**Background**

Many bedrooms have no wall space for both a dressing mirror and a jewellery chest. We need a floor-standing, tilting dressing mirror whose mirror is also the locking door of a shallow jewellery cabinet. It stands beside natural-wood bedroom furniture and is seen from all sides.

**Goals**

- A user 1.75 m tall and 450 mm across the shoulders sees all of themselves from 2.5 m, at one lean setting at least.
- At least two backward leans, changed about weekly without tools. The chosen lean holds when the door is opened.
- The door opens 90° or more and stays where it is left. It is used about ten times a day.
- Storage for 80 rings, 30 necklaces (ten of them 800 mm round), 50 pairs of hook earrings, 25 pairs of studs, bangles of 60 mm bore, and small bottles 60 mm tall and 35 mm across.
- Works cost under 90 euros, at 20,000 a year.

**Constraints**

- Overall no more than 1,700 mm high, 560 mm wide and 420 mm deep. The shut cabinet is at most 110 mm thick.
- Empty mass at most 15 kg; contents 15 kg in all.
- It stays standing on a level floor with the door open, wherever the contents are stored.
- Broken glass must stay in place.
- Heated bedroom, 30 to 65 % relative humidity.
- Flat-packed, with no packed item longer than 1,350 mm. Two people put it together at home with one supplied tool.

The maker is a medium-sized furniture works with spraying, upholstery, veneering, panel sawing, CNC routing, lathes, presses and assembly lines. It buys from moulders, foundries, platers, sheet-metal and wire shops, glass merchants, fastener and fittings houses, textile converters and carton makers.

---

## Seeing a whole person in a short mirror

A flat mirror must be half as tall and half as wide as what it shows: 875 x 225 mm here. Its height above the floor is harder. With eyes at 1,640 mm, the ray from the crown meets an upright mirror at (1,750 + 1,640) / 2 = 1,695 mm. With a frame above that, the product breaks the 1,700 mm limit.

Leaning the mirror back lowers that point by about distance x sin(lean). At 2.5 m and 6.9° it drops 300 mm, to about 1,395 mm. The glass in view is 1,096 x 260 mm, and its top then stands at about 1,450 mm. So the lean is what keeps the product short.

## What tilts, and what holds the lean

| Choice | Taken | Alternative | Why it loses |
|---|---|---|---|
| What tilts | whole cabinet, between two posts | mirror alone, in a fixed case | at 6.9° its top swings 548 x sin 6.9° = 66 mm into the case; at the 110 mm limit about 20 mm is left for storage |
| Holding the lean | clamp screws and pegs | clamp screws alone | about 14 N m of friction against about 46 N m with a laden open door |
| Back panel | oak-faced MDF | solid oak | 377 mm x 0.2 % x 6 % moisture change = 4.5 mm of movement |
| Stretcher joint | screws into barrel nuts | wood screws | they would hold in end grain only |

The pivot is 958 mm up, 47 mm above the case's mid-height, so the cabinet hangs below its axis. An M6 stud passes through each post and a friction washer into a threaded insert in the case side. Weekly use calls for metal threads and a head that fingers can turn.

At 1.5 N m a stud pulls about 650 N, taking 2.3 mm as the effective arm of thread and collar friction. Two washers of 17.5 mm mean radius at a friction of 0.6 hold 2 x 0.6 x 650 x 0.0175 = 13.7 N m. The empty cabinet with its door open needs an estimated 12.8 N m. With 15 kg on the door, 147 N x 0.227 m = 33 N m is added, and the pegs must take over.

Each post has three blind holes 545 mm below the pivot and 15 mm apart. A peg in one of them stops the case's rear edge and gives 3.8, 5.4 or 6.9°. With 15 kg spread over the open door, the pegs take 46 / 0.545 = 84 N, and most of it can fall on the left peg, since the door hangs on that side and an open-fronted case twists easily. Even if all the bending reached that peg's 5.5 mm groove, it would make 84 x 11.5 / 16.3 = 59 MPa; beech breaks at about 100. Gravity turns the empty cabinet towards the pegs, so no spring is needed; if heavy things high in the case turn it the other way, the rings alone must hold up to about 147 N x 0.08 m = 12 N m. That is close to their 13.7 N m, which creep in the washers will lower, so the washers must be measured and the strap named under Tilt fitted.

The cabinet and contents weigh about 26 kg, or 255 N. With a laden door open, beside the left post, nearly all of that comes on the left stud, and with the 84 N that balances the pegs it makes 268 N. Over the 8 mm between post and insert, the bending stress at the thread root is then about 268 x 8 / 10.7 = 200 MPa, and the clamp's pull adds 650 / 17.9 = 36 MPa. Class 8.8 steel yields at 640 MPa.

## A door that leans

The door is 1,220 x 396 x 15 mm, dowelled from 68 mm stiles. Its 9 mm rebate holds tape, 3 mm filmed glass and a velvet-covered backer, and leaves a 6 mm lip in front.

Three fixed-pin hinges stand on the left edge. With 15 kg aboard, the outer two take about 206 N x 0.2 m / 0.98 m = 42 N of pull. Fixed pins keep the door on when someone lifts the cabinet by its 10 mm lower lip.

A leaning door tends to fall shut. A sliding friction stay holds it once it is well open, and its slot ends at 100°, before the door's edge reaches the post. Magnets and 2 mm bumpers line the door up for the lock.

## Sharing 95 mm of depth

The case is 78 mm deep. Earrings, bangles and short chains go on the door; rings, long chains and bottles go in the case.

- **Rings:** eight velvet rolls make seven slits 366 mm long. At 26 mm a ring, that is 98 places.
- **Necklaces:** three rails of 12 hooks. The lowest case hooks are 461 mm above the first shelf, and an 800 mm chain hangs 400 mm.
- **Earrings:** six bars, each with 20 slits and 10 stud holes.
- **Bottles:** five shelves 42 mm deep, with at least 67 mm of opening above each front strip.
- **Bangles:** a bar at the middle of 76 mm of clear depth.

## A stand that packs flat

Posts and feet are 20 mm oak. When nearly tipping with a laden door open, the left front foot carries most of the weight, about 245 N, on a 151 mm lever. The lower dowel, about 100 mm below the top of the joint, then pulls about 370 N, or 1 MPa on its glue. With front feet 90 mm longer, as tipping demands, it is about 590 N, or 1.6 MPa. The stretcher is bolted by two M5 screws at each end, 30 mm apart, which resist racking.

## Materials and processes at 20,000 a year

| Pieces | Material | Process | What it asks |
|---|---|---|---|
| Posts, feet, stretcher | oak | CNC routing, jig drilling | flat outlines |
| Door stiles and rails, case sides and ends | oak | saw, rout, bore | housings on one face, 6 of 15 mm deep |
| Strips, cubby front and divider, hook rails, racks, ledge | oak | saw; rout or drill where needed | even pitches |
| Back, shelves | oak-faced MDF | panel saw | cut edges hidden |
| Backer | MDF | panel saw | plain rectangle |
| Linings, pouches | velvet | die-cut; door lining drawn over its backer | hidden edges |
| Ring pad | velvet-covered foam roll | cut to length | rolls touch |
| Tilt pegs | beech | turned | one chucking |
| Rings, escutcheon | zinc, plated | die cast | draft; rings cast over their studs |
| Studs | boron steel | cold headed, hardened | small hexagonal head |

The cost target settles faced MDF where no cut edge shows, one end board for both top and bottom, and, until the front feet grow, one foot used four times.

**Bought:** filmed mirror glass, tape, setting blocks, clips, hinges, stay, lock, keeper and key, hooks, screws, barrel nuts, inserts, friction washers, O-rings, dowels, magnets, bumpers and glides.

## Order of assembly

1. Glue the lining to the back. Glue ends, shelves and hook rail between the sides, and square the case with the back. Add divider, cubby front, strips and ring rolls.
2. Dowel the door frame. Bed the glass, clip in the backer, and add racks, lock and escutcheon.
3. Fit inserts, keeper, hinges and stay to the case, then screw the hinges and stay to the door while it is held open.
4. Press the washers into the posts and glue on feet and glides.
5. At home: bolt the stand with one hex key, set the pegs, hold the cabinet between the posts and turn in the ring screws.

## Check against the brief

| Target | Verdict |
|---|---|
| Whole view from 2.5 m | met at 6.9°: glass from about 360 to 1,450 mm up, where about 500 to 1,395 is needed; width seen 520 mm |
| Two leans, no tools | met: three |
| Lean holds with door open | met on the pegs; with the rings under about 1.4 N m, or a laden door, it first settles back onto them |
| Door 90° or more | met: 100° |
| Door stays where left | missed near shut: an empty door is estimated to hold only past 15°, or 26° at the steepest lean, and a fully laden one at that lean only past about 70° |
| Ten openings a day | to be tested |
| Storage | met in number: 98 rings, 36 hooks, 60 pairs of hook earrings, 30 of studs; bottles fit, and so do bangles, but the largest leave only 4 mm behind them for the long chains, so the bangle bar must be shortened and the case hooks set beside it |
| 1,700 x 560 x 420 mm | met: 1,518 x 508 over the rings x 372 |
| Shut thickness 110 mm | met: 96 with the escutcheon |
| Mass 15 kg | met by estimate: about 13 kg |
| 15 kg of contents, spread | shown for the studs, 236 against 640 MPa; the shelves' sag and the hold of the racks' screws are still to be worked out; to be tested |
| Standing with door open | missed at the worst place: all 15 kg on the door's lower hook rail would tip it; spread over the door's racks, it leaves about 2 N m on a level floor |
| Broken glass stays in place | safety film; to be tested |
| Humidity | back and backer are stable board; to be tested |
| Packed length, one tool | met: 1,220 mm, one hex key; assembly by two people to be tried once the packing block is in |
| Cost | not costed; served by the choices named above; every piece and operation must be priced against the 90 euros before release |

**Weak spots**

- **Tipping:** an estimated 38 N down on the empty open door's edge, 244 mm ahead of the front glides, tips the product. That is 9.3 N m, and 15 kg spread over the racks uses 7.4 of it. All 15 kg on the lower hook rail, at the steepest lean, would need about 147 N x 0.08 m = 12 N m. There is no wall strap. Bunched at that rail's outer end, the same load would need 147 N x 0.2 m = 29 N m, so the front feet must reach 90 mm further and the rear ones 45 mm less, 417 mm in all. That load then needs 147 N x 0.11 m = 16 N m, against 9.3 + 127 N x 0.09 m = 21 N m; a backward push on the shut mirror must be tried on the shorter rear feet. A child hanging on the door could tip it even then, so a strap from post to wall must be supplied.
- **Rings:** they share seven long slits and have no separate places. If 80 of them slide together in a trial, the rolls need stitched divisions.
- **Tilt:** only the rings stop the cabinet from leaning further back, and nothing supports it while they are first fitted. A strap from stretcher to case must stop the swing just past the lean that frees the pegs, and a packing block on the stretcher must carry the cabinet upright while the rings go in, with the pegs set only afterwards.
- **Grip:** the lock edge has no finger recess, so the door is pulled by the key or the lower lip. A recess must be routed into the lock stile's outer edge.
- **Door:** the stay has little leverage near shut, so the hinges must brake too, with about 206 N x 0.2 m x sin 6.9° = 5 N m between them. Whether the harder pull then tips the empty product has to be tested.

The model that follows still has the old feet, hinges, bangle bar and case hooks, and neither the finger recess, the straps nor the block. I can't release it until all of these are in: the feet, hinges, bangle bar and case hooks because the brief asks for them, the recess for daily use, the rest for safety.

design.py (build123d, millimetres) builds the pieces and their assembly, and ends with product, the parts list, where each made piece names the folder of its shop programs. Its other words: bodies: what moves as one, the first standing still; joins: how the copies of a body hold; joints: a tree, each at 0 in the pose drawn; after: joints that move first; holds_by: the pair that keeps a setting, or hand, or load; stops: copies that meet at the end of a range; loops: pins that close a linkage; order: each copy with the way it comes from, and how far; show: about six seconds of the product at work; comes_out: pulls right out; along: threaded on before the wire is fixed; carries: the load of its use; yearly: how many are made in a year; spec: the ratings, loads, sizes and flows of such a product. Part 1 of 2:

FILE: design.py
"""Cheval mirror jewellery cabinet. Boards are drawn lying flat: length along X, the worked face on z = 0."""
from math import asin, atan2, degrees, hypot, sqrt

from build123d import *


SIDES = (1, -1)  # right, left
FIT = 0.2  # play in housings and slots
END_PLAY = 0.4  # on lengths that go between two walls
GLUE = 0.1  # play round dowels, magnets and the escutcheon

# Cabinet: heights (z) and depths (y) count from the pivot axis
WIDTH, TOP, CASE_FRONT, CASE_D, SIDE_R = 396, 558, -31, 78, 1
DOOR_H, DOOR_T, DOOR_GAP, FINGER_LIP, DOOR_R = 1220, 15, 2, 10, 2
STILE_W, TOP_RAIL_W, BOTTOM_RAIL_W = 68, 68, 56
WALL, HOUSING = 15, 6
BACK_T, LINING_T = 3, 1
GLASS_T, REBATE_W, REBATE_R, GLASS_ROOM, TAPE_T = 3, 8, 3.5, 2, 1.5
CLIP_W, CLIP_REACH, CLIP_DROP, CLIP_X, SETTING_L = 10, 18, 0.5, 95, 30  # the clips reach down to the velvet, which the racks clear
DOOR_DOWEL, STAND_DOWEL, DOWEL_L, DOWEL_HOLE = 6, 8, 30, 16
DOWEL_INSET = 17
INNER, CASE_H, CASE_REAR = WIDTH - 2 * WALL, DOOR_H - FINGER_LIP, CASE_FRONT + CASE_D
HOUSED_L, FLOOR_Z = INNER + 2 * HOUSING, TOP - CASE_H + WALL
CASE_Z, CASE_Y, DOOR_Z, DOOR_BACK = TOP - CASE_H / 2, CASE_FRONT + CASE_D / 2, TOP - DOOR_H / 2, CASE_FRONT - DOOR_GAP
BACK_Y, LINING_Y = CASE_REAR - BACK_T, CASE_REAR - BACK_T - LINING_T
BACK_SIZE = (CASE_H - 2 * (WALL - HOUSING) - 1, HOUSED_L - 1)
STILE_X, PACK_T = (WIDTH - STILE_W) / 2, GLASS_T + BACK_T + LINING_T
REBATE_D = TAPE_T + PACK_T + CLIP_DROP
SIGHT_W, SIGHT_H = WIDTH - 2 * STILE_W, DOOR_H - TOP_RAIL_W - BOTTOM_RAIL_W
SIGHT_Z = TOP - TOP_RAIL_W - SIGHT_H / 2
GLASS_SIZE = tuple(size + 2 * (REBATE_W - GLASS_ROOM) for size in (SIGHT_H, SIGHT_W))
BACKER_SIZE = tuple(size - 2 * LINING_T for size in GLASS_SIZE)
DOOR_RAILS = ((TOP - TOP_RAIL_W / 2, TOP_RAIL_W), (TOP - DOOR_H + BOTTOM_RAIL_W / 2, BOTTOM_RAIL_W))
DOOR_DOWEL_ZS = [z + s * (w / 2 - DOWEL_INSET) for z, w in DOOR_RAILS for s in SIDES]

# Inside the case
SHELF_T, SHELF_D, SHELF_PITCH, FIRST_SHELF_Z, SHELVES = 6, 42, 95, -130, 5
STRIP_T, STRIP_H, STRIP_R, CUBBY_H = 5, 28, 1, 60
ROLLS, ROLL_H, ROLL_T, ROLL_R, PAD_SHELF_D = 8, 20, 18, 4, 24  # seven closed slits of 14 rings each
RAIL_H, RAIL_T, RAIL_R, CASE_RAIL_Z, CASE_RAIL_Y = 30, 9, 2, 340, 33
HOOKS, HOOK_PITCH, HOOK_STAGGER, HOOK_WIRE, HOOK_PILOT = 12, 22, 12, 2, 1.4
HOOK_THREAD, HOOK_REACH, HOOK_RISE = 6, 8, 6
SHELF_L, STRIP_L = HOUSED_L - 2 * END_PLAY, INNER - END_PLAY
SHELF_FRONT, SHELF_Y, PAD_SHELF_Y = LINING_Y - SHELF_D, LINING_Y - SHELF_D / 2, LINING_Y - PAD_SHELF_D / 2
SHELF_ZS, PAD_SHELF_Z = [FIRST_SHELF_Z - k * SHELF_PITCH for k in range(SHELVES)], TOP - WALL - ROLLS * ROLL_H - SHELF_T / 2
DIVIDER_H = SHELF_ZS[-1] - SHELF_T / 2 - FLOOR_Z - FIT
HOOK_SPOTS = [((k - (HOOKS - 1) / 2) * HOOK_PITCH, (-1) ** k * HOOK_STAGGER / 2) for k in range(HOOKS)]

# Inside the door
SCREW_D, PILOT_D, PILOT_DEPTH, CLEAR_D, HEAD_D = 3, 2.1, 11.5, 3.2, 6  # wood screws 3
RACK_X, DOOR_RAIL_L, HOOK_RAIL_ZS, BRACELET_Z = 147, 336, (-5, -262), 100
POUCH_W, POUCH_H, POUCH_DROP = 260, 110, 175
UPRIGHT_L, UPRIGHT_W, UPRIGHT_T, RACK_Z = 300, 18, 29, 340
BARS, BAR_PITCH, BAR_H, BAR_T = 6, 52, 20, 4
SLITS, SLIT_PITCH, SLIT_W, SLIT_D, STUD_HOLE_Y = 20, 12.5, 1.5, 6, -5
BRACELET_L, BRACELET_H, BRACELET_T, HORN, HORN_R = 260, 18, 10, 12, 4
BLOCK_L, BLOCK_T, BLOCK_PITCH, BAR_PILOT = 72, 24, 30, 7.5
BAR_L, UPRIGHT_PITCH = 2 * RACK_X + UPRIGHT_W, (BARS - 2) * BAR_PITCH
BAR_SPOTS = [(k - (BARS - 1) / 2) * BAR_PITCH for k in range(BARS)]
UPRIGHT_SCREW_ZS = [RACK_Z + s * UPRIGHT_PITCH / 2 for s in SIDES]

# Hinges, magnets, stay and lock
HINGE_L, HINGE_PITCH, LEAF_T, KNUCKLE_D, HINGE_PIN, KNUCKLE_L = 40, 490, 1.5, 5, 2.5, 20
HINGE_SCREWS, DOOR_LEAF_SCREW, EDGE_SCREW, LEAF_RIM, PIN_PLAY, NOTCH_R = 26, 24, 10, 5, 0.1, 4
MAGNET_D, MAGNET_T, MAGNET_SEAT, MAGNET_PITCH = 6, 3, 2.5, 800  # 1 apart when shut
BUMPER_D, BUMPER_PITCH = 10, 850
DOOR_SWING, STAY_L, STAY_W, STAY_T, STAY_RIVET, RIVET_HEAD = 100, 200, 14, 2, 5, 9  # sliding friction stay
STAY_X, STAY_OFF, STAY_SCREWS, TRACK_H, TRACK_RUN = -70, 11, 16, 4.5, 220
BRAKE_H, BRAKE_N = 12, 12  # the slider's brake shoe and its drag in newtons
KEYHOLE_Z, KEYHOLE_R, KEYHOLE_TAIL = 150, 3.25, (3, 4.5, 11.5, 0.6)  # tail: waist, foot, length, corner radius
ESCUTCHEON_R, ESCUTCHEON_TAIL, ESCUTCHEON_T, RECESS_D = 6.5, (11, 14, 15, 2), 3, 2
KEYWAY_W, KEYWAY_L, SLEEVE_L, DIE_DRAFT = 9.5, 9, 10, 1.8
BACKSET, LOCK_W, LOCK_H, LOCK_CAP, LOCK_T, LOCK_SCREWS = 15, 30, 56, 32, 12, (20, 44)  # rim lock, 15 backset
BOLT_L, BOLT_H, BOLT_T, BOLT_RISE, BOLT_OFF, THROW = 20, 8, 3, 9, 9, 8
KEEPER_L, KEEPER_W, KEEPER_SCREWS, KEEPER_SLOT, MORTISE = 46, 16, 34, (12, 5), (18, 6)
KEY_D, KEY_L, KEY_BOW, KEY_T, KEY_BIT = 5, 32, 11, 5.5, (5, 10, 2.5)  # pipe key
HINGE_X, HINGE_Y, NOTCH_D = -WIDTH / 2, DOOR_BACK + KNUCKLE_D / 2, KNUCKLE_D - DOOR_GAP + FIT  # half sunk, the knuckles pass the post
HINGE_ZS = [DOOR_Z + k * HINGE_PITCH for k in (1, 0, -1)]
NOTCH_SPOTS, NOTCH_L = [(z, NOTCH_R - NOTCH_D - CASE_FRONT) for z in HINGE_ZS], HINGE_L + END_PLAY
HINGE_SCREW_ZS = [z + s * HINGE_SCREWS / 2 for z in HINGE_ZS for s in SIDES]
MAGNET_X = (WIDTH - WALL) / 2
MAGNET_ZS = [DOOR_Z + s * MAGNET_PITCH / 2 for s in SIDES]
STAY_Y, STAY_Z, TRACK_Y = DOOR_BACK + STAY_OFF, TOP - WALL - TRACK_H - BRAKE_H, SHELF_FRONT - STRIP_T / 2
STAY_EYES = [(Pos(HINGE_X, HINGE_Y) * Rot(0, 0, -a) * Pos(STAY_X - HINGE_X, STAY_Y - HINGE_Y)).position for a in (DOOR_SWING, 0)]
SLIDE_OPEN, SLIDE_SHUT = (eye.X + sqrt(STAY_L**2 - (TRACK_Y - eye.Y) ** 2) for eye in STAY_EYES)
TRACK_X = round(SLIDE_OPEN + TRACK_RUN / 2, 1)
TRACK_SCREW_XS = [TRACK_X + s * (TRACK_RUN / 2 + k * STAY_SCREWS) for s in SIDES for k in (1, 2)]
BRACKET_SPOTS = [(STAY_X + s * STAY_SCREWS / 2, STAY_Z - STAY_W) for s in SIDES]
TRACK_PILOTS = [(-x, TRACK_Y - CASE_Y) for x in TRACK_SCREW_XS]
BRACKET_PILOTS = [(-x, z - DOOR_RAILS[0][0]) for x, z in BRACKET_SPOTS]
BOLT_Z, BOLT_Y = KEYHOLE_Z + BOLT_RISE, DOOR_BACK + BOLT_OFF
KEEPER_SCREW_ZS = [BOLT_Z + s * KEEPER_SCREWS / 2 for s in SIDES]
LOCK_SPOTS = [(STILE_X + a * LOCK_SCREWS[0] / 2, KEYHOLE_Z + b * LOCK_SCREWS[1] / 2) for a in SIDES for b in SIDES]

# Stand: heights count from the floor
PIVOT_Z, POST_W, POST_T, POST_R, POST_FOOT, POST_HEAD, ARCH_RISE = 958, 50, 20, 3, 96, 24, 17
STRETCHER_Z, STRETCHER_H, STRETCHER_T, STRETCHER_R = 190, 66, 18, 3
STAND_PITCH, STAND_HEAD = 30, 11.2  # ISO 10642 M5
STAND_CLEAR, STAND_SCREW_L, NUT_D, NUT_L, NUT_INSET, NUT_HOLE = 5.5, 50, 10, 11, 22, 14  # M5 barrel nuts
FOOT_TOP, NOSE, KNEE, TOE, HEEL, BELLY = 218, 38, (74, 70), (186, 33), 146, (80, 45)
NOSE_R, KNEE_R, TOE_R, FOOT_R, GRAIN = 14, 155, 28, 4, 50
GLIDE_D, GLIDE_T = 12, 2
FOOT_DOWEL_ZS = (116, 158)
PEG_DROP, PEG_PITCH, PEG_HOLE = 545, 15, 15
PEG_D, PEG_SHANK, PEG_GRIP, PEG_COLLAR, PEG_COLLAR_T = 8, 14, 20, 14, 3
PEG_PLAY, PEG_LEAD, CORD, GROOVE_D, GROOVE_W, GROOVE_OFF = 0.2, 1, 1.5, 5.5, 2, 9  # an O-ring 5.5 x 1.5 grips the hole
WASHER_D, WASHER_BORE, WASHER_T, WASHER_SEAT, WASHER_GRIP, PIVOT_CLEAR = 40, 30, 6, 2, 0.1, 6.5
INSERT_D, INSERT_L, INSERT_PILOT, INSERT_FLANGE = 10, 13, 8, 14
POST_X, GLIDE_Y = WIDTH / 2 + WASHER_T - WASHER_SEAT, TOE[0] - FOOT_R - GLIDE_D / 2
PEG_SPOTS = [(-PEG_DROP, k * PEG_PITCH) for k in (-1, 0, 1)]  # three leans
STAND_SCREW_ZS = [STRETCHER_Z + s * STAND_PITCH / 2 for s in SIDES]
PEG_ANGLE = degrees(asin((CASE_REAR + PEG_D / 2) / hypot(PEG_DROP, PEG_PITCH)))
LEAN, TILT_SWING = PEG_ANGLE - degrees(atan2(PEG_PITCH, PEG_DROP)), 180 - 2 * PEG_ANGLE

# Ring screw: lengths count from the collar's face
RING_W, RING_H, RING_WIRE, RING_OFF = 27, 33.5, 5, 18.5
COLLAR_D, COLLAR_T, STEP_D, STEP_T, NECK_D, BEAD_D, BEAD_OFF = 15, 1.5, 11, 3.5, 8.5, 12, 9.5
COLLAR_DRAFT = 0.15  # the collar's faces are slightly coned to leave the die
STUD_D, STUD_PITCH, STUD_L, STUD_THREAD, STUD_AF, STUD_HEAD = 6, 1, 38, 16, 8, 3  # M6

BELOW = (Align.CENTER, Align.CENTER, Align.MAX)
ABOVE = (Align.CENTER, Align.CENTER, Align.MIN)


def facing(at, normal):
    return Plane(at, z_dir=normal).location


def board(length, width, thickness, radius=0):
    """A sawn length, with its long edges rounded if a radius is given."""
    with BuildPart() as part:
        Box(length, width, thickness, align=BELOW)
        if radius:
            fillet(part.edges().filter_by(Axis.X), radius)
    return part.part


def jig_holes(diameter, depth):
    """Blind holes that end in the drill's point."""
    Hole(diameter / 2, depth)
    with Locations((0, 0, -depth)):
        Cone(0, diameter / 2, 0.3 * diameter, align=BELOW, mode=Mode.SUBTRACT)


def screw_holes():
    CounterSinkHole(CLEAR_D / 2, HEAD_D / 2, counter_sink_angle=90)


# ---- Stand
def post_outline():
    foot, shoulder = POST_FOOT - PIVOT_Z, POST_HEAD - ARCH_RISE
    with BuildSketch() as outline:
        with BuildLine():
            Polyline((shoulder, POST_W / 2), (foot, POST_W / 2), (foot, -POST_W / 2), (shoulder, -POST_W / 2))
            ThreePointArc((shoulder, -POST_W / 2), (POST_HEAD, 0), (shoulder, POST_W / 2))
        make_face()
    return outline.sketch


def make_post():
    with BuildPart() as post:
        extrude(post_outline(), POST_T, dir=(0, 0, -1))
        fillet(post.edges().filter_by(Plane.XY), POST_R)
        Hole(PIVOT_CLEAR / 2)
        Hole((WASHER_D - WASHER_GRIP) / 2, WASHER_SEAT)
        with Locations(PEG_SPOTS):
            Hole(PEG_D / 2, PEG_HOLE)
        with Locations([facing((z - PIVOT_Z, 0, -POST_T), (0, 0, -1)) for z in STAND_SCREW_ZS]):
            CounterSinkHole(STAND_CLEAR / 2, STAND_HEAD / 2, counter_sink_angle=90)
        with Locations([facing((z - PIVOT_Z, s * POST_W / 2, -POST_T / 2), (0, s, 0)) for z in FOOT_DOWEL_ZS for s in SIDES]):
            jig_holes(STAND_DOWEL, DOWEL_HOLE)
    return post.part


FOOT_PLANE = Plane.XY.rotated((0, 0, GRAIN))  # the grain runs from nose to toe


def foot_outline():
    root, nose = (POST_W / 2, POST_FOOT), (NOSE, FOOT_TOP)
    with BuildSketch(FOOT_PLANE) as outline:
        with BuildLine():
            Polyline(root, (POST_W / 2, FOOT_TOP), nose, KNEE, TOE, (TOE[0], GLIDE_T), (HEEL, GLIDE_T))
            ThreePointArc((HEEL, GLIDE_T), BELLY, root)
        make_face()
        for corner, radius in ((nose, NOSE_R), (KNEE, KNEE_R), (TOE, TOE_R)):
            fillet(outline.vertices().sort_by_distance(corner)[0], radius)
    return outline.sketch


def make_foot():
    with BuildPart() as foot:
        extrude(foot_outline(), POST_T, dir=(0, 0, -1))
        joint = foot.faces().sort_by(Axis((0, 0, 0), FOOT_PLANE.x_dir))[0]
        fillet([e for e in foot.edges().filter_by(Plane.XY) if e not in joint.edges()], FOOT_R)
        with Locations([FOOT_PLANE.location * facing((POST_W / 2, z, -POST_T / 2), (-1, 0, 0)) for z in FOOT_DOWEL_ZS]):
            jig_holes(STAND_DOWEL, DOWEL_HOLE)
    return foot.part


def make_stretcher():
    with BuildPart() as stretcher:
        add(board(2 * POST_X, STRETCHER_H, STRETCHER_T, STRETCHER_R))
        with GridLocations(2 * (POST_X - NUT_INSET), STAND_PITCH, 2, 2):
            Hole(NUT_D / 2, NUT_HOLE)
        with Locations([facing((s * POST_X, z - STRETCHER_Z, -STRETCHER_T / 2), (s, 0, 0)) for s in SIDES for z in STAND_SCREW_ZS]):
            jig_holes(STAND_CLEAR, NUT_INSET + NUT_D)
    return stretcher.part


def make_tilt_peg():
    """Its collar lies between post and case, so that it can't come out while the cabinet leans on it."""
    with BuildPart() as peg:
        Cylinder((PEG_D - PEG_PLAY) / 2, PEG_SHANK, align=BELOW)
        Cylinder(PEG_D / 2, PEG_COLLAR_T + PEG_GRIP, align=ABOVE)
        Cylinder(PEG_COLLAR / 2, PEG_COLLAR_T, align=ABOVE)
        chamfer([peg.edges().sort_by(Axis.Z)[end] for end in (0, -1)], PEG_LEAD)
        with BuildSketch(Plane.XZ), Locations((GROOVE_D / 2, -GROOVE_OFF)):
            Rectangle(PEG_D, GROOVE_W, align=(Align.MIN, Align.CENTER))
        revolve(mode=Mode.SUBTRACT)
    return peg.part


def make_stud():
    with BuildPart() as stud:
        with Locations((0, 0, -STUD_L)):
            Cylinder(STUD_D / 2, STUD_L + BEAD_OFF, align=ABOVE)
        chamfer(stud.edges().sort_by(Axis.Z)[0], 0.6)
        with BuildSketch(Plane.XY.offset(BEAD_OFF)):
            RegularPolygon(STUD_AF / 2, 6, major_radius=False)  # keys into the zinc
        extrude(amount=STUD_HEAD / 2, both=True)
    return stud.part


def ring_head():
    with BuildPart() as head:
        with BuildLine(Plane.XZ) as oval:
            EllipticalCenterArc((0, RING_OFF), (RING_H - RING_WIRE) / 2, (RING_W - RING_WIRE) / 2, start_angle=-90, arc_size=180)
        with BuildSketch(Plane(oval.line @ 0, x_dir=(0, 0, 1), z_dir=oval.line % 0)):
            Circle(RING_WIRE / 2)
        sweep()
        mirror(about=Plane.YZ)
        with BuildSketch(Plane.XZ) as hub:
            with Locations((0, BEAD_OFF)):
                Circle(BEAD_D / 2)
            split(bisect_by=Plane.YZ)
            collar, step, neck = COLLAR_D / 2, STEP_D / 2, NECK_D / 2
            rims = [(collar, COLLAR_T), (step, STEP_T)]
            Polygon((0, 0), (PIVOT_CLEAR / 2, 0), (collar, COLLAR_DRAFT), rims[0], (step, COLLAR_T + COLLAR_DRAFT), rims[1],
                    (neck, STEP_T + COLLAR_DRAFT), (neck, BEAD_OFF), (0, BEAD_OFF), align=None)
            fillet([hub.vertices().sort_by_distance(rim)[0] for rim in rims], 0.9)
        revolve()
    return head.part


def make_ring():
    with BuildPart() as ring:
        add(ring_head())
        add(make_stud(), mode=Mode.SUBTRACT)
    return ring.part


# ---- Case
def side_housings(hand):
    with BuildSketch() as housings:
        with Locations([(z, hand * SHELF_Y) for z in SHELF_ZS]):
            SlotCenterToCenter(SHELF_D, SHELF_T + FIT, rotation=90)
        with Locations((PAD_SHELF_Z, hand * PAD_SHELF_Y)):
            SlotCenterToCenter(PAD_SHELF_D, SHELF_T + FIT, rotation=90)
        with Locations((CASE_RAIL_Z, hand * CASE_RAIL_Y)):
            RectangleRounded(RAIL_H + FIT, RAIL_T + FIT, RAIL_R + FIT / 2)
        if hand > 0:
            with Locations((BOLT_Z, BOLT_Y)):
                SlotOverall(*MORTISE)
    return housings.sketch


def side_pilots(hand):
    edge, heights = (CASE_FRONT, KEEPER_SCREW_ZS) if hand > 0 else (CASE_FRONT + NOTCH_D, HINGE_SCREW_ZS)
    return [(z, hand * (edge + EDGE_SCREW)) for z in heights]


def make_side(hand):
    with BuildPart() as side:  # all housings on the inner face
        with Locations((CASE_Z, hand * CASE_Y)):
            add(board(CASE_H, CASE_D, WALL, SIDE_R))
            with GridLocations(CASE_H - WALL, 0, 2, 1):
                Box(WALL, CASE_D, HOUSING, align=BELOW, mode=Mode.SUBTRACT)
        with Locations((CASE_Z, hand * CASE_REAR)):
            Box(CASE_H, 2 * BACK_T, HOUSING, align=BELOW, mode=Mode.SUBTRACT)
        extrude(side_housings(hand), -HOUSING, mode=Mode.SUBTRACT)
        Hole(INSERT_PILOT / 2)
        with Locations(side_pilots(hand)):
            Hole(PILOT_D / 2, PILOT_DEPTH)
        if hand > 0:
            with Locations([facing((z, CASE_FRONT, -WALL / 2), (0, -1, 0)) for z in MAGNET_ZS]):
                jig_holes(MAGNET_D + GLUE, MAGNET_SEAT)
        else:
            with BuildSketch(), Locations(NOTCH_SPOTS):
                SlotCenterToCenter(NOTCH_L, 2 * NOTCH_R)
            extrude(amount=-WALL, mode=Mode.SUBTRACT)
    return side.part


def make_right_side():
    return make_side(1)


def make_left_side():
    return make_side(-1)


def make_end_board():
    with BuildPart() as end:
        add(board(HOUSED_L, CASE_D, WALL))
        with Locations((0, CASE_D / 2)):
            Box(HOUSED_L, 2 * BACK_T, HOUSING, align=BELOW, mode=Mode.SUBTRACT)
        with Locations(TRACK_PILOTS):
            Hole(PILOT_D / 2, PILOT_DEPTH)  # for the stay; in the bottom the cubby front covers them
    return end.part


def make_back():
    return board(*BACK_SIZE, BACK_T)

def make_case_lining():
    """It leaves the back's rim bare for the glue."""
    return board(*(size - 2 * HOUSING for size in BACK_SIZE), LINING_T)


def make_shelf():
    return board(SHELF_L, SHELF_D, SHELF_T)


def make_pad_shelf():
    """A ledge under the ring pad, narrow so that earrings hang clear of it."""
    return board(SHELF_L, PAD_SHELF_D, SHELF_T)


def make_shelf_strip():
    return board(STRIP_L, STRIP_H, STRIP_T, STRIP_R)


def make_cubby_front():
    return board(STRIP_L, CUBBY_H, STRIP_T, STRIP_R)


def make_cubby_divider():
    return board(DIVIDER_H, SHELF_D, SHELF_T)


def make_ring_pad():
    """One length of velvet-covered foam roll. The rolls touch, and a ring forces two of them apart."""
    return board(INNER, ROLL_H, ROLL_T, ROLL_R)


def make_case_hook_rail():
    with BuildPart() as rail:
        add(board(SHELF_L, RAIL_H, RAIL_T, RAIL_R))
        with Locations(HOOK_SPOTS):
            Hole(HOOK_PILOT / 2)
    return rail.part


# ---- Door
def keyhole(radius, tail):
    """A round head with a flared tail toward -X."""
    waist, foot, length, corner = tail
    with BuildSketch() as shape:
        Circle(radius)
        Polygon((0, waist / 2), (-radius / 2, waist / 2), (-length, foot / 2), (-length, -foot / 2), (-radius / 2, -waist / 2), (0, -waist / 2), align=None)
        fillet(shape.vertices().filter_by(lambda v: v.X < 0), corner)
    return shape.sketch


def escutcheon_recess():
    with BuildSketch() as recess:
        add(keyhole(ESCUTCHEON_R, ESCUTCHEON_TAIL))
        offset(amount=GLUE)
    return recess.sketch


def keyway():
    with BuildSketch() as way, Locations((KEYHOLE_Z - KEYWAY_L / 2, 0)):
        SlotCenterToCenter(KEYWAY_L, KEYWAY_W)
    return way.sketch


def make_escutcheon():
    with BuildPart() as plate:
        with BuildSketch():
            add(keyhole(ESCUTCHEON_R, ESCUTCHEON_TAIL))
            add(keyhole(KEYHOLE_R, KEYHOLE_TAIL), mode=Mode.SUBTRACT)
        extrude(amount=ESCUTCHEON_T, taper=2 * DIE_DRAFT)
        fillet(plate.faces().sort_by(Axis.Z)[-1].edges(), 0.8)
        with BuildSketch(-Plane.XY):  # a sleeve lines the key's way through the stile
            with Locations((-KEYWAY_L / 2, 0)):
                SlotCenterToCenter(KEYWAY_L, KEYWAY_W - 2 * GLUE)
            add(keyhole(KEYHOLE_R, KEYHOLE_TAIL), mode=Mode.SUBTRACT)
        extrude(amount=SLEEVE_L, taper=DIE_DRAFT)
    return plate.part


def stile_pilots(hand):
    racks = [(hand * RACK_X, z) for z in (*UPRIGHT_SCREW_ZS, BRACELET_Z, *HOOK_RAIL_ZS)]
    fittings = LOCK_SPOTS if hand > 0 else [(DOOR_LEAF_SCREW - WIDTH / 2, z) for z in HINGE_SCREW_ZS]
    return [(z, x - hand * STILE_X) for x, z in racks + fittings]


def stile_rebate(hand):
    with BuildSketch() as rebate:
        with Locations((SIGHT_Z, -hand * STILE_W / 2)):
            RectangleRounded(SIGHT_H + 2 * REBATE_W, 2 * REBATE_W, REBATE_R)
    return rebate.sketch


def make_stile(hand):
    with BuildPart() as stile:
        with Locations((DOOR_Z, 0)):
            Box(DOOR_H, STILE_W, DOOR_T, align=BELOW)
        fillet(stile.edges().group_by(Axis.Z)[0], DOOR_R)
        extrude(stile_rebate(hand), -REBATE_D, mode=Mode.SUBTRACT)
        with Locations(stile_pilots(hand)):
            Hole(PILOT_D / 2, PILOT_DEPTH)
        with Locations([facing((z, -hand * STILE_W / 2, -DOOR_T / 2), (0, -hand, 0)) for z in DOOR_DOWEL_ZS]):
            jig_holes(DOOR_DOWEL, DOWEL_HOLE)
        if hand > 0:
            with Locations([(z, MAGNET_X - STILE_X) for z in MAGNET_ZS]):
                Hole((MAGNET_D + GLUE) / 2, MAGNET_SEAT)
            extrude(keyway(), -DOOR_T, mode=Mode.SUBTRACT)
            with BuildSketch(Plane((KEYHOLE_Z, 0, -DOOR_T))):
                add(escutcheon_recess())
            extrude(amount=RECESS_D, mode=Mode.SUBTRACT)
    return stile.part


def make_lock_stile():
    return make_stile(1)


def make_hinge_stile():
    return make_stile(-1)


def rail_pilots(width, *more):
    """For the two glazing clips, and whatever else the rail carries."""
    return [*((s * CLIP_X, CLIP_REACH - width / 2) for s in SIDES), *more]


def make_door_rail(width, *pilots):
    with BuildPart() as rail:
        Box(SIGHT_W, width, DOOR_T, align=BELOW)
        fillet(rail.edges().group_by(Axis.Z)[0], DOOR_R)
        with Locations((0, -width / 2)):
            Box(SIGHT_W, 2 * REBATE_W, REBATE_D, align=BELOW, mode=Mode.SUBTRACT)
        with Locations([facing((a * SIGHT_W / 2, b * (width / 2 - DOWEL_INSET), -DOOR_T / 2), (a, 0, 0)) for a in SIDES for b in SIDES]):
            jig_holes(DOOR_DOWEL, DOWEL_HOLE)
        with Locations(rail_pilots(width, *pilots)):
            Hole(PILOT_D / 2, PILOT_DEPTH)
    return rail.part


def make_top_rail():
    return make_door_rail(TOP_RAIL_W, *BRACKET_PILOTS)


def make_bottom_rail():
    return make_door_rail(BOTTOM_RAIL_W)


def make_backer():
    return board(*BACKER_SIZE, BACK_T)


def make_door_lining():
    """Drawn over the backer, so that its cut edge lies against the glass."""
    with BuildPart() as lining:
        Box(*GLASS_SIZE, LINING_T + BACK_T, align=BELOW)
        fillet(lining.edges().filter_by(lambda edge: edge.center().Z > -BACK_T), LINING_T)
        with Locations((0, 0, -LINING_T)):
            Box(*BACKER_SIZE, BACK_T, align=BELOW, mode=Mode.SUBTRACT)
    return lining.part


def make_pouch():
    """Sewn on along its sides and foot, it keeps the ends of the chains off the shelves."""
    return board(POUCH_H, POUCH_W, LINING_T)


def make_door_hook_rail():
    with BuildPart() as rail:
        add(board(DOOR_RAIL_L, RAIL_H, RAIL_T, RAIL_R))
        with Locations(HOOK_SPOTS):
            Hole(HOOK_PILOT / 2)
        with GridLocations(2 * RACK_X, 0, 2, 1):
            screw_holes()
    return rail.part


def make_upright():
    with BuildPart() as upright:
        add(board(UPRIGHT_L, UPRIGHT_W, UPRIGHT_T))
        with Locations([(x, 0) for x in BAR_SPOTS]):
            Box(BAR_H + FIT, UPRIGHT_W, BAR_T, align=BELOW, mode=Mode.SUBTRACT)
        with GridLocations(UPRIGHT_PITCH, 0, 2, 1):
            screw_holes()
    return upright.part


def make_earring_bar():
    with BuildPart() as bar:
        add(board(BAR_L, BAR_H, BAR_T))
        with BuildSketch(), Locations((0, BAR_H / 2)), GridLocations(SLIT_PITCH, 0, SLITS, 1):
            SlotOverall(2 * SLIT_D, SLIT_W, rotation=90)
        extrude(amount=-BAR_T, mode=Mode.SUBTRACT)
        with Locations((0, STUD_HOLE_Y)), GridLocations(2 * SLIT_PITCH, 0, SLITS // 2, 1):
            Hole(SLIT_W / 2)
    return bar.part


def make_bracelet_rail():
    with BuildPart() as rail:
        add(board(DOOR_RAIL_L, RAIL_H, RAIL_T, RAIL_R))
        with GridLocations(2 * RACK_X, 0, 2, 1):
            screw_holes()
        with Locations(facing((0, 0, -RAIL_T), (0, 0, -1))), Locations([(s * BLOCK_PITCH / 2, 0) for s in SIDES]):
            screw_holes()
    return rail.part


def make_bracelet_block():
    with BuildPart() as block:
        add(board(BLOCK_L, BRACELET_H, BLOCK_T))
        with GridLocations(BLOCK_PITCH, 0, 2, 1):
            Hole(CLEAR_D / 2)
    return block.part


def bracelet_outline():
    """The bar hangs from a tab, below the rail, so that a bangle has the cabinet's whole depth."""
    with BuildSketch() as outline:
        Rectangle(BLOCK_L, BRACELET_H)
        with Locations((0, -BRACELET_H)):
            Rectangle(BRACELET_L, BRACELET_H)
        with Locations((0, (HORN - BRACELET_H) / 2)), GridLocations(BRACELET_L - HORN, 0, 2, 1):
            Rectangle(HORN, HORN)
        fillet(outline.vertices(), HORN_R)
    return outline.sketch


def make_bracelet_bar():
    with BuildPart() as bar:
        extrude(bracelet_outline(), -BRACELET_T)
        with GridLocations(BLOCK_PITCH, 0, 2, 1):
            Hole(PILOT_D / 2, BAR_PILOT)
    return bar.part


# ---- Bought parts
def make_mirror():
    return board(*GLASS_SIZE, GLASS_T)


def make_glazing_tape():
    with BuildPart() as tape:
        Box(*GLASS_SIZE, TAPE_T, align=BELOW)
        Box(SIGHT_H, SIGHT_W, TAPE_T, align=BELOW, mode=Mode.SUBTRACT)
    return tape.part


def make_glazing_clip():
    """About its screw; the toe points to -Y."""
    with BuildPart() as clip:
        with Locations((0, -CLIP_REACH)):
            for length, height in ((CLIP_REACH + LEAF_RIM, LEAF_T), (LEAF_RIM, LEAF_T + CLIP_DROP)):
                Box(CLIP_W, length, height, align=(Align.CENTER, Align.MIN, Align.MAX))
        screw_holes()
    return clip.part


def plug(diameter, length, edge):
    """A dowel or magnet, standing on z = 0."""
    with BuildPart() as part:
        Cylinder(diameter / 2, length, align=ABOVE)
        chamfer(part.edges().filter_by(GeomType.CIRCLE), edge)
    return part.part


def make_wood_screw(length):
    with BuildPart() as screw:
        with BuildSketch(Plane.XZ):
            Polygon((0, 0), (0, -length), (0.1, -length), (SCREW_D / 2, 1.2 * SCREW_D - length), (SCREW_D / 2, -SCREW_D / 2), (HEAD_D / 2, 0), align=None)
        revolve()
    return screw.part


def make_stand_screw():
    with BuildPart() as screw:
        Cylinder(2.5, STAND_SCREW_L, align=BELOW)
        Cone(0, STAND_HEAD / 2, STAND_HEAD / 2, align=BELOW)
        with BuildSketch():
            RegularPolygon(1.5, 6, major_radius=False)
        extrude(amount=-2, mode=Mode.SUBTRACT)
    return screw.part


def make_barrel_nut():
    with BuildPart() as nut:
        with Locations((0, 0, STRETCHER_T / 2 - NUT_HOLE)):
            Cylinder((NUT_D - GLUE) / 2, NUT_L, align=ABOVE)
            with Locations((0, 0, NUT_L)):
                Box(NUT_D, 1.2, 1.5, align=BELOW, mode=Mode.SUBTRACT)
        Cylinder(2.5, NUT_D, rotation=(0, 90, 0), mode=Mode.SUBTRACT)
    return nut.part


def rubber_foot(diameter, height):
    with BuildPart() as foot:
        Cone(diameter / 2 - 1, diameter / 2, height, align=BELOW)
    return foot.part


def make_washer():
    with BuildPart() as washer:
        Cylinder(WASHER_D / 2, WASHER_T, align=BELOW)
        Hole(WASHER_BORE / 2)
    return washer.part


def make_peg_ring():
    with BuildPart() as ring:
        Torus((GROOVE_D + CORD) / 2, CORD / 2)
    return ring.part


def make_insert():
    with BuildPart() as insert:
        Cylinder(INSERT_D / 2, INSERT_L, align=BELOW)
        Cylinder(INSERT_FLANGE / 2, 1, align=ABOVE)
        Hole(STUD_D / 2)
    return insert.part


def make_hook():
    with BuildPart() as hook:
        with BuildLine(Plane.YZ):
            FilletPolyline((0, -HOOK_THREAD), (0, HOOK_REACH), (HOOK_RISE, HOOK_REACH), radius=HOOK_WIRE)
        with BuildSketch(Plane.XY.offset(-HOOK_THREAD)):
            Circle(HOOK_WIRE / 2)
        sweep()
    return hook.part


def make_case_leaf():
    """About the pin, which is fast in the two outer knuckles: the leaf lies in the side's notch and cranks onto its inner face."""
    edge = KNUCKLE_D / 2 + FIT
    with BuildPart() as leaf:
        Cylinder(KNUCKLE_D / 2, HINGE_L)
        with Locations((0, edge)):
            Box(WALL, LEAF_T, HINGE_L, align=(Align.MIN, Align.MAX, Align.CENTER))
        Box(2 * KNUCKLE_D, 2 * KNUCKLE_D, KNUCKLE_L + PIN_PLAY, mode=Mode.SUBTRACT)
        Cylinder(HINGE_PIN / 2, HINGE_L)
        with Locations((WALL, edge - LEAF_T)):
            Box(LEAF_T, LEAF_T + EDGE_SCREW + LEAF_RIM, HINGE_L, align=(Align.MIN, Align.MIN, Align.CENTER))
        with Locations([facing((WALL + LEAF_T, edge + EDGE_SCREW, s * HINGE_SCREWS / 2), (1, 0, 0)) for s in SIDES]):
            screw_holes()
    return leaf.part


def make_door_leaf():
    """About the pin: the middle knuckle turns on it, and the leaf lies on the door's back."""
    face = LEAF_T - KNUCKLE_D / 2
    with BuildPart() as leaf:
        Cylinder(KNUCKLE_D / 2, KNUCKLE_L)
        with Locations((0, face)):
            Box(KNUCKLE_D, LEAF_T, KNUCKLE_L, align=(Align.MIN, Align.MAX, Align.CENTER))
        with Locations((KNUCKLE_D, face)):
            Box(DOOR_LEAF_SCREW + LEAF_RIM - KNUCKLE_D, LEAF_T, HINGE_L, align=(Align.MIN, Align.MAX, Align.CENTER))
        with Locations([facing((DOOR_LEAF_SCREW, face, s * HINGE_SCREWS / 2), (0, 1, 0)) for s in SIDES]):
            screw_holes()
        Cylinder((HINGE_PIN + PIN_PLAY) / 2, HINGE_L, mode=Mode.SUBTRACT)
    return leaf.part


def make_stay_track():
    """Hangs under z = 0. The end of its slot stops the door before that can prise against the post."""
    with BuildPart() as track:
        Box(TRACK_RUN + 4 * STAY_SCREWS + 2 * LEAF_RIM, STAY_W, LEAF_T, align=BELOW)
        Box(TRACK_RUN + STAY_SCREWS, STAY_W, TRACK_H, align=BELOW)
        for width, depth in ((RIVET_HEAD + 1, TRACK_H - LEAF_T), (STAY_RIVET + PIN_PLAY, TRACK_H)):
            with BuildSketch():
                SlotCenterToCenter(TRACK_RUN, width)
            extrude(amount=-depth, mode=Mode.SUBTRACT)
        with Locations([facing((x - TRACK_X, 0, -LEAF_T), (0, 0, -1)) for x in TRACK_SCREW_XS]):
            screw_holes()
    return track.part


def make_stay_arm():
    """About its eye. At the far end the slider's head draws the brake shoe up against the track."""
    with BuildPart() as arm:
        with BuildSketch(), Locations((STAY_L / 2, 0)):
            SlotCenterToCenter(STAY_L, STAY_W)
        extrude(amount=-STAY_T)
        Hole((STAY_RIVET + PIN_PLAY) / 2)
        with Locations((STAY_L, 0)):
            Cylinder(STAY_W / 2 - 1, BRAKE_H, align=ABOVE)
            Cylinder(STAY_RIVET / 2, BRAKE_H + LEAF_T, align=ABOVE)
        with Locations((STAY_L, 0, BRAKE_H + LEAF_T)):
            Cylinder(RIVET_HEAD / 2, LEAF_T, align=ABOVE)
    return arm.part


def make_stay_bracket():
    """About the arm's eye, to which it is riveted."""
    top = LEAF_T + FIT
    with BuildPart() as bracket:
        with Locations((0, 0, top)):
            Cylinder(STAY_RIVET / 2, top + STAY_T, align=BELOW)
        with Locations((0, 0, -STAY_T)):
            Cylinder(RIVET_HEAD / 2, LEAF_T, align=BELOW)
        with Locations((0, -STAY_OFF, top)):
            for depth, height in ((STAY_OFF + STAY_W / 2, LEAF_T), (LEAF_T, top + STAY_W + LEAF_RIM)):
                Box(STAY_SCREWS + 2 * LEAF_RIM, depth, height, align=(Align.CENTER, Align.MIN, Align.MAX))
        with Locations([facing((x - STAY_X, LEAF_T - STAY_OFF, z - STAY_Z), (0, 1, 0)) for x, z in BRACKET_SPOTS]):
            screw_holes()
    return bracket.part


def make_lock():
    """About the keyhole, X up and Y toward the keeper."""
    with BuildPart() as lock:
        Box(LOCK_H, LOCK_W, LEAF_T, align=ABOVE)
        Box(LOCK_CAP, LOCK_W, LOCK_T, align=ABOVE)
        with Locations((BOLT_RISE, BACKSET - BOLT_L / 2, BOLT_OFF)):
            Box(BOLT_H + FIT, BOLT_L, BOLT_T + FIT, mode=Mode.SUBTRACT)
        with Locations((BOLT_RISE, BACKSET - BOLT_L + (THROW + BOLT_T) / 2, BOLT_OFF)):
            Box(BOLT_H + BOLT_T + FIT, THROW + BOLT_T, BOLT_T + FIT, mode=Mode.SUBTRACT)
        extrude(keyhole(KEYHOLE_R, KEYHOLE_TAIL), LOCK_T - LEAF_T, mode=Mode.SUBTRACT)
        Cylinder(1.25, LOCK_T, align=ABOVE)
        with Locations((0, 0, LEAF_T)), GridLocations(LOCK_SCREWS[1], LOCK_SCREWS[0], 2, 2):
            screw_holes()
    return lock.part


def make_lock_bolt():
    with BuildPart() as bolt:
        with Locations((BOLT_RISE, BACKSET - BOLT_L, BOLT_OFF)):
            for height, length in ((BOLT_H, BOLT_L), (BOLT_H + BOLT_T, BOLT_T)):
                Box(height, length, BOLT_T, align=(Align.CENTER, Align.MIN, Align.CENTER))
    return bolt.part


def make_keeper():
    with BuildPart() as keeper:
        with Locations((0, CASE_FRONT + KEEPER_W / 2)):
            Box(KEEPER_L, KEEPER_W, LEAF_T, align=BELOW)
        with Locations((0, BOLT_Y)):
            Box(*KEEPER_SLOT, LEAF_T, align=BELOW, mode=Mode.SUBTRACT)
        with Locations((0, CASE_FRONT + EDGE_SCREW)), GridLocations(KEEPER_SCREWS, 0, 2, 1):
            screw_holes()
    return keeper.part


def make_key():
    with BuildPart() as key:
        Cylinder(KEY_D / 2, KEY_L, rotation=(0, 90, 0))
        with Locations((KEY_L / 2 + KEY_BOW - 2, 0)):
            Cylinder(KEY_BOW, KEY_T)
            Hole(KEY_BOW - 4)
        with Locations((-KEY_L / 2, 0)):
            Box(*KEY_BIT, align=(Align.MIN, Align.MIN, Align.CENTER))
        with Locations(facing((-KEY_L / 2, 0, 0), (-1, 0, 0))):
            Hole(1.4, LOCK_T)
    return key.part


# ---- Places: the cabinet leans back on the rearmost pegs
CABINET = Pos(0, 0, PIVOT_Z) * Rot(-LEAN, 0, 0)
UPWARD = Rot(0, 0, 90)


def on_door(x, z, off=0):
    return CABINET * Plane((x, DOOR_BACK + off, z), (-1, 0, 0), (0, 1, 0)).location


def in_case(y, z):
    return CABINET * Plane.XZ.offset(-y).location * Pos(0, z)


def on_side(hand, y=0, z=0, off=0):
    return CABINET * Plane((hand * (INNER / 2 - off), y, z), (0, 0, 1), (-hand, 0, 0)).location


def on_post(hand, y=0, z=PIVOT_Z, off=0):
    return Plane((hand * (POST_X - off), y, z), (0, 0, 1), (-hand, 0, 0)).location


if __name__ == "__main__":
    post, foot, stud, ring, hook = make_post(), make_foot(), make_stud(), make_ring(), make_hook()
    glide, bumper = rubber_foot(GLIDE_D, GLIDE_T), rubber_foot(BUMPER_D, DOOR_GAP)
    end, shelf, strip, upright, bar = make_end_board(), make_shelf(), make_shelf_strip(), make_upright(), make_earring_bar()

    hook_rail, washer, insert, nut, stand_screw = make_door_hook_rail(), make_washer(), make_insert(), make_barrel_nut(), make_stand_screw()
    case_leaf, door_leaf, peg, roll, pouch = make_case_leaf(), make_door_leaf(), make_tilt_peg(), make_ring_pad(), make_pouch()
    peg_ring, clip, setting_block = make_peg_ring(), make_glazing_clip(), board(SETTING_L, GLASS_ROOM, PACK_T)
    short_screw, rail_screw, long_screw = (make_wood_screw(length) for length in (12, 20, 40))
    dowel, door_dowel = (plug(d - GLUE, DOWEL_L, 1) for d in (STAND_DOWEL, DOOR_DOWEL))
    magnet = plug(MAGNET_D, MAGNET_T, 0.2)
    over, mid_post = Rot(180, 0, 0), POST_X + POST_T / 2
    feet = [Plane((h * mid_post, 0, 0), (0, s, 0), (s, 0, 0)).location for h in SIDES for s in SIDES]
    case_rail = in_case(CASE_RAIL_Y - RAIL_T / 2, CASE_RAIL_Z)
    hook_rails = [on_door(0, z, RAIL_T) for z in HOOK_RAIL_ZS]
    clips = [on_door(0, z, LEAF_T) * Rot(0, 0, turn) * Pos(spot) for (z, w), turn in zip(DOOR_RAILS, (0, 180)) for spot in rail_pilots(w)]
    hinges = [CABINET * Pos(HINGE_X, HINGE_Y, z) for z in HINGE_ZS]
    stay = CABINET * Pos(STAY_X, STAY_Y, STAY_Z)
    lock_place = on_door(STILE_X, KEYHOLE_Z) * UPWARD

    assembly = Compound(children=[
        *[on_post(h) * post for h in SIDES],  # Post
        *[place * Pos(0, 0, POST_T / 2) * Rot(0, 0, -GRAIN) * foot for place in feet],  # Foot
        *[place * facing(((POST_W - DOWEL_L) / 2, z, 0), (1, 0, 0)) * dowel for place in feet for z in FOOT_DOWEL_ZS],  # Foot dowel
        *[place * facing((GLIDE_Y, GLIDE_T, 0), (0, 1, 0)) * glide for place in feet],  # Glide
        Pos(0, STRETCHER_T / 2, STRETCHER_Z) * Rot(-90, 0, 0) * make_stretcher(),  # Stretcher-1
        *[Pos(h * (POST_X - NUT_INSET), 0, z) * Rot(-90, 0, 0) * nut for h in SIDES for z in STAND_SCREW_ZS],  # Barrel nut
        *[on_post(h, 0, z, -POST_T) * over * stand_screw for h in SIDES for z in STAND_SCREW_ZS],  # Stand screw
        *[on_post(h, PEG_PITCH, PIVOT_Z - PEG_DROP) * peg for h in SIDES],  # Tilt peg
        *[on_post(h, PEG_PITCH, PIVOT_Z - PEG_DROP, -GROOVE_OFF) * peg_ring for h in SIDES],  # Peg ring
        *[on_post(h, off=-POST_T) * over * ring for h in SIDES],  # Ring
        *[on_post(h, off=-POST_T) * over * stud for h in SIDES],  # Stud
        *[on_post(h, off=WASHER_T - WASHER_SEAT) * washer for h in SIDES],  # Spacer washer
        *[on_side(h) * insert for h in SIDES],  # Insert
        on_side(1) * make_right_side(),  # Right side-1
        on_side(-1) * make_left_side(),  # Left side-1
        CABINET * Pos(0, CASE_Y, FLOOR_Z) * end,  # End board-1
        CABINET * Pos(0, CASE_Y, TOP - WALL) * Rot(0, 180, 0) * end,  # End board-2
        in_case(BACK_Y, CASE_Z) * UPWARD * make_back(),  # Back-1
        in_case(LINING_Y, CASE_Z) * UPWARD * make_case_lining(),  # Case lining-1
        *[CABINET * Pos(0, SHELF_Y, z + SHELF_T / 2) * shelf for z in SHELF_ZS],  # Shelf
        CABINET * Pos(0, PAD_SHELF_Y, PAD_SHELF_Z + SHELF_T / 2) * make_pad_shelf(),  # Pad shelf-1
        *[in_case(SHELF_FRONT - STRIP_T, z + (STRIP_H - SHELF_T) / 2) * strip for z in SHELF_ZS],  # Shelf strip
        in_case(SHELF_FRONT - STRIP_T, FLOOR_Z + CUBBY_H / 2) * make_cubby_front(),  # Cubby front-1
        on_side(1, SHELF_Y, FLOOR_Z + DIVIDER_H / 2, (INNER + SHELF_T) / 2) * make_cubby_divider(),  # Cubby divider-1
        *[in_case(LINING_Y - ROLL_T, TOP - WALL - (k + 0.5) * ROLL_H) * roll for k in range(ROLLS)],  # Ring pad
        case_rail * make_case_hook_rail(),  # Case hook rail-1
        *[rail * Pos(spot) * hook for rail in (case_rail, *hook_rails) for spot in HOOK_SPOTS],  # Hook
        on_side(1, 0, BOLT_Z, LEAF_T) * make_keeper(),  # Keeper-1
        *[on_side(h, h * y, z, LEAF_T) * short_screw for h in SIDES for z, y in side_pilots(h)],  # Case screw
        *[CABINET * facing((MAGNET_X, CASE_FRONT + MAGNET_SEAT, z), (0, -1, 0)) * magnet for z in MAGNET_ZS],  # Magnet
        *[on_door(MAGNET_X, z, -MAGNET_SEAT) * magnet for z in MAGNET_ZS],  # Magnet
        *[on_door(MAGNET_X, DOOR_Z + s * BUMPER_PITCH / 2) * over * bumper for s in SIDES],  # Bumper
        CABINET * Pos(TRACK_X, TRACK_Y, TOP - WALL) * make_stay_track(),  # Stay track-1
        *[CABINET * Pos(x, TRACK_Y, TOP - WALL - LEAF_T) * over * short_screw for x in TRACK_SCREW_XS],  # Case screw
        stay * Rot(0, 0, degrees(asin((TRACK_Y - STAY_Y) / STAY_L))) * make_stay_arm(),  # Stay arm-1
        stay * make_stay_bracket(),  # Stay bracket-1
        CABINET * Pos(INNER / 4, SHELF_Y, FLOOR_Z + KEY_T / 2) * make_key(),  # Key-1
        *[place * case_leaf for place in hinges],  # Case leaf
        *[place * door_leaf for place in hinges],  # Door leaf
        on_door(STILE_X, 0) * UPWARD * make_lock_stile(),  # Lock stile-1
        on_door(-STILE_X, 0) * UPWARD * make_hinge_stile(),  # Hinge stile-1
        on_door(0, DOOR_RAILS[0][0]) * make_top_rail(),  # Top rail-1
        on_door(0, DOOR_RAILS[1][0]) * Rot(0, 0, 180) * make_bottom_rail(),  # Bottom rail-1
        *[CABINET * facing((h * (SIGHT_W - DOWEL_L) / 2, DOOR_BACK - DOOR_T / 2, z), (h, 0, 0)) * door_dowel for h in SIDES for z in DOOR_DOWEL_ZS],  # Door dowel
        on_door(0, SIGHT_Z, TAPE_T - REBATE_D) * UPWARD * make_glazing_tape(),  # Glazing tape-1
        *[on_door(s * SIGHT_W / 4, SIGHT_Z - (GLASS_SIZE[0] + GLASS_ROOM) / 2, -CLIP_DROP) * setting_block for s in SIDES],  # Setting block
        on_door(0, SIGHT_Z, TAPE_T + GLASS_T - REBATE_D) * UPWARD * make_mirror(),  # Mirror-1
        on_door(0, SIGHT_Z, -CLIP_DROP - LINING_T) * UPWARD * make_backer(),  # Backer-1
        on_door(0, SIGHT_Z, -CLIP_DROP) * UPWARD * make_door_lining(),  # Door lining-1
        *[on_door(0, z - POUCH_DROP, LINING_T - CLIP_DROP) * UPWARD * pouch for z in HOOK_RAIL_ZS],  # Pouch
        *[place * clip for place in clips],  # Glazing clip
        *[on_door(h * RACK_X, RACK_Z, UPRIGHT_T) * UPWARD * upright for h in SIDES],  # Upright
        *[on_door(0, RACK_Z + z, UPRIGHT_T) * bar for z in BAR_SPOTS],  # Earring bar
        *[place * hook_rail for place in hook_rails],  # Door hook rail
        on_door(0, BRACELET_Z, RAIL_T) * make_bracelet_rail(),  # Bracelet rail-1
        on_door(0, BRACELET_Z, RAIL_T + BLOCK_T) * make_bracelet_block(),  # Bracelet block-1
        on_door(0, BRACELET_Z, RAIL_T + BLOCK_T) * Rot(0, 180, 0) * make_bracelet_bar(),  # Bracelet bar-1
        *[on_door(s * BLOCK_PITCH / 2, BRACELET_Z) * over * long_screw for s in SIDES],  # Rack screw
        *[on_door(h * RACK_X, z, UPRIGHT_T) * long_screw for h in SIDES for z in UPRIGHT_SCREW_ZS],  # Rack screw
        *[on_door(h * RACK_X, z, RAIL_T) * rail_screw for z in (BRACELET_Z, *HOOK_RAIL_ZS) for h in SIDES],  # Rail screw
        *[on_door(x, z, LEAF_T) * short_screw for x, z in LOCK_SPOTS],  # Door screw
        *[on_door(DOOR_LEAF_SCREW - WIDTH / 2, z, LEAF_T) * short_screw for z in HINGE_SCREW_ZS],  # Door screw
        *[on_door(x, z, LEAF_T) * short_screw for x, z in BRACKET_SPOTS],  # Door screw
        *[place * short_screw for place in clips],  # Door screw
        lock_place * make_lock(),  # Lock-1
        lock_place * make_lock_bolt(),  # Lock bolt-1
        lock_place * Pos(0, 0, RECESS_D - DOOR_T) * over * make_escutcheon(),  # Escutcheon-1
    ])


def copies(name, last, first=1):
    return [f"{name}-{k}" for k in range(first, last + 1)]


def made(material, finish, *names):
    return {name: {"folder": name.lower().replace(" ", "_"), "material": material, "finish": finish} for name in names}


def bought(name, material, finish, *threads):
    return {"bought": name, "material": material, "finish": finish, "threads": list(threads)}


def thread(male, d, pitch, start, end):
    return {"male": male, "d": d, "pitch": pitch, "from": start, "to": end}


def glued(first, *others):
    return [[first, other, "glue"] for other in others]


def put(names, way=None, travel=40):
    step = {"put": [names] if isinstance(names, str) else names}
    return {**step, "from": way, "travel": travel} if way else step


def group(name, *steps):
    return {"group": name, "steps": list(steps)}


RIGHT, LEFT = (1, 0, 0), (-1, 0, 0)
REAR, UP = (tuple((Rot(-LEAN, 0, 0) * Pos(way)).position) for way in ((0, 1, 0), (0, 0, 1)))
FRONT, DOWN = (tuple(-v for v in way) for way in (REAR, UP))
PIVOT = (0, 0, PIVOT_Z)
ALL_SHELVES = [*copies("Shelf", SHELVES), "Pad shelf-1"]
HINGE = f"cranked hinge {HINGE_L} with a fixed pin, for a {WALL} side"
STAY = f"sliding friction door stay, arm {STAY_L}, brake set to {BRAKE_N} N"
LOCK = f"cupboard rim lock, {BACKSET} backset"


def lowered(name, drop):
    """Comes in from the front and is let down into its place."""
    return {"put": [name], "path": [tuple(drop * v for v in UP), tuple(100 * v for v in FRONT)]}


def leg(k):
    steps = [put(f"Post-{k}"), put(f"Spacer washer-{k}", (LEFT, RIGHT)[k - 1])]
    for n, way in ((2 * k - 1, (0, 1, 0)), (2 * k, (0, -1, 0))):
        steps += [put(copies("Foot dowel", 2 * n, 2 * n - 1), way), put(f"Foot-{n}", way), put(f"Glide-{n}", (0, 0, -1))]
    return group(f"leg {k}", *steps)


product = {
    "name": "Cheval mirror jewellery cabinet",
    "yearly": 20000,
    "pieces": {
        **made("oak", "oak", "Post", "Foot", "Stretcher", "Lock stile", "Hinge stile", "Top rail", "Bottom rail", "Shelf strip", "Cubby front", "Pad shelf",
               "Case hook rail", "Door hook rail", "Upright", "Earring bar", "Bracelet rail", "Bracelet block", "Bracelet bar",
               "Right side", "Left side", "End board", "Cubby divider"),
        **made("beech", "beech", "Tilt peg"),
        **made("MDF", "oak", "Back", "Shelf"),  # sawn from board that is bought oak-faced; rebates, housings and strips hide every cut edge
        **made("MDF", "MDF", "Backer"),
        **made("fabric", "black fabric", "Case lining", "Door lining", "Pouch"),  # velvet
        **made("foam", "black fabric", "Ring pad"),  # cut from ring roll, which is sold by the length with its velvet on
        **made("zinc", "#776a42 brass", "Ring"),
        **made("zinc", "#463f30 brass", "Escutcheon"),
        "Stud": {"folder": "stud", "material": "bolt steel 23MnB4", "finish": "#776a42 brass",  # class 8.8
                 "threads": [thread(True, STUD_D, STUD_PITCH, (0, 0, -STUD_L), (0, 0, STUD_THREAD - STUD_L))]},
        "Mirror": bought(f"silvered mirror glass {GLASS_SIZE[0]} x {GLASS_SIZE[1]} x {GLASS_T} with safety backing film", "glass", "mirror"),
        "Glazing tape": bought(f"double-sided foam glazing tape {REBATE_W - GLASS_ROOM} x {TAPE_T}", "foam", "black rubber"),
        "Setting block": bought(f"self-adhesive setting block {SETTING_L} x {PACK_T} x {GLASS_ROOM}", "rubber", "black rubber"),
        "Glazing clip": bought(f"offset mirror clip, {CLIP_W} wide", "steel", "blackened steel"),
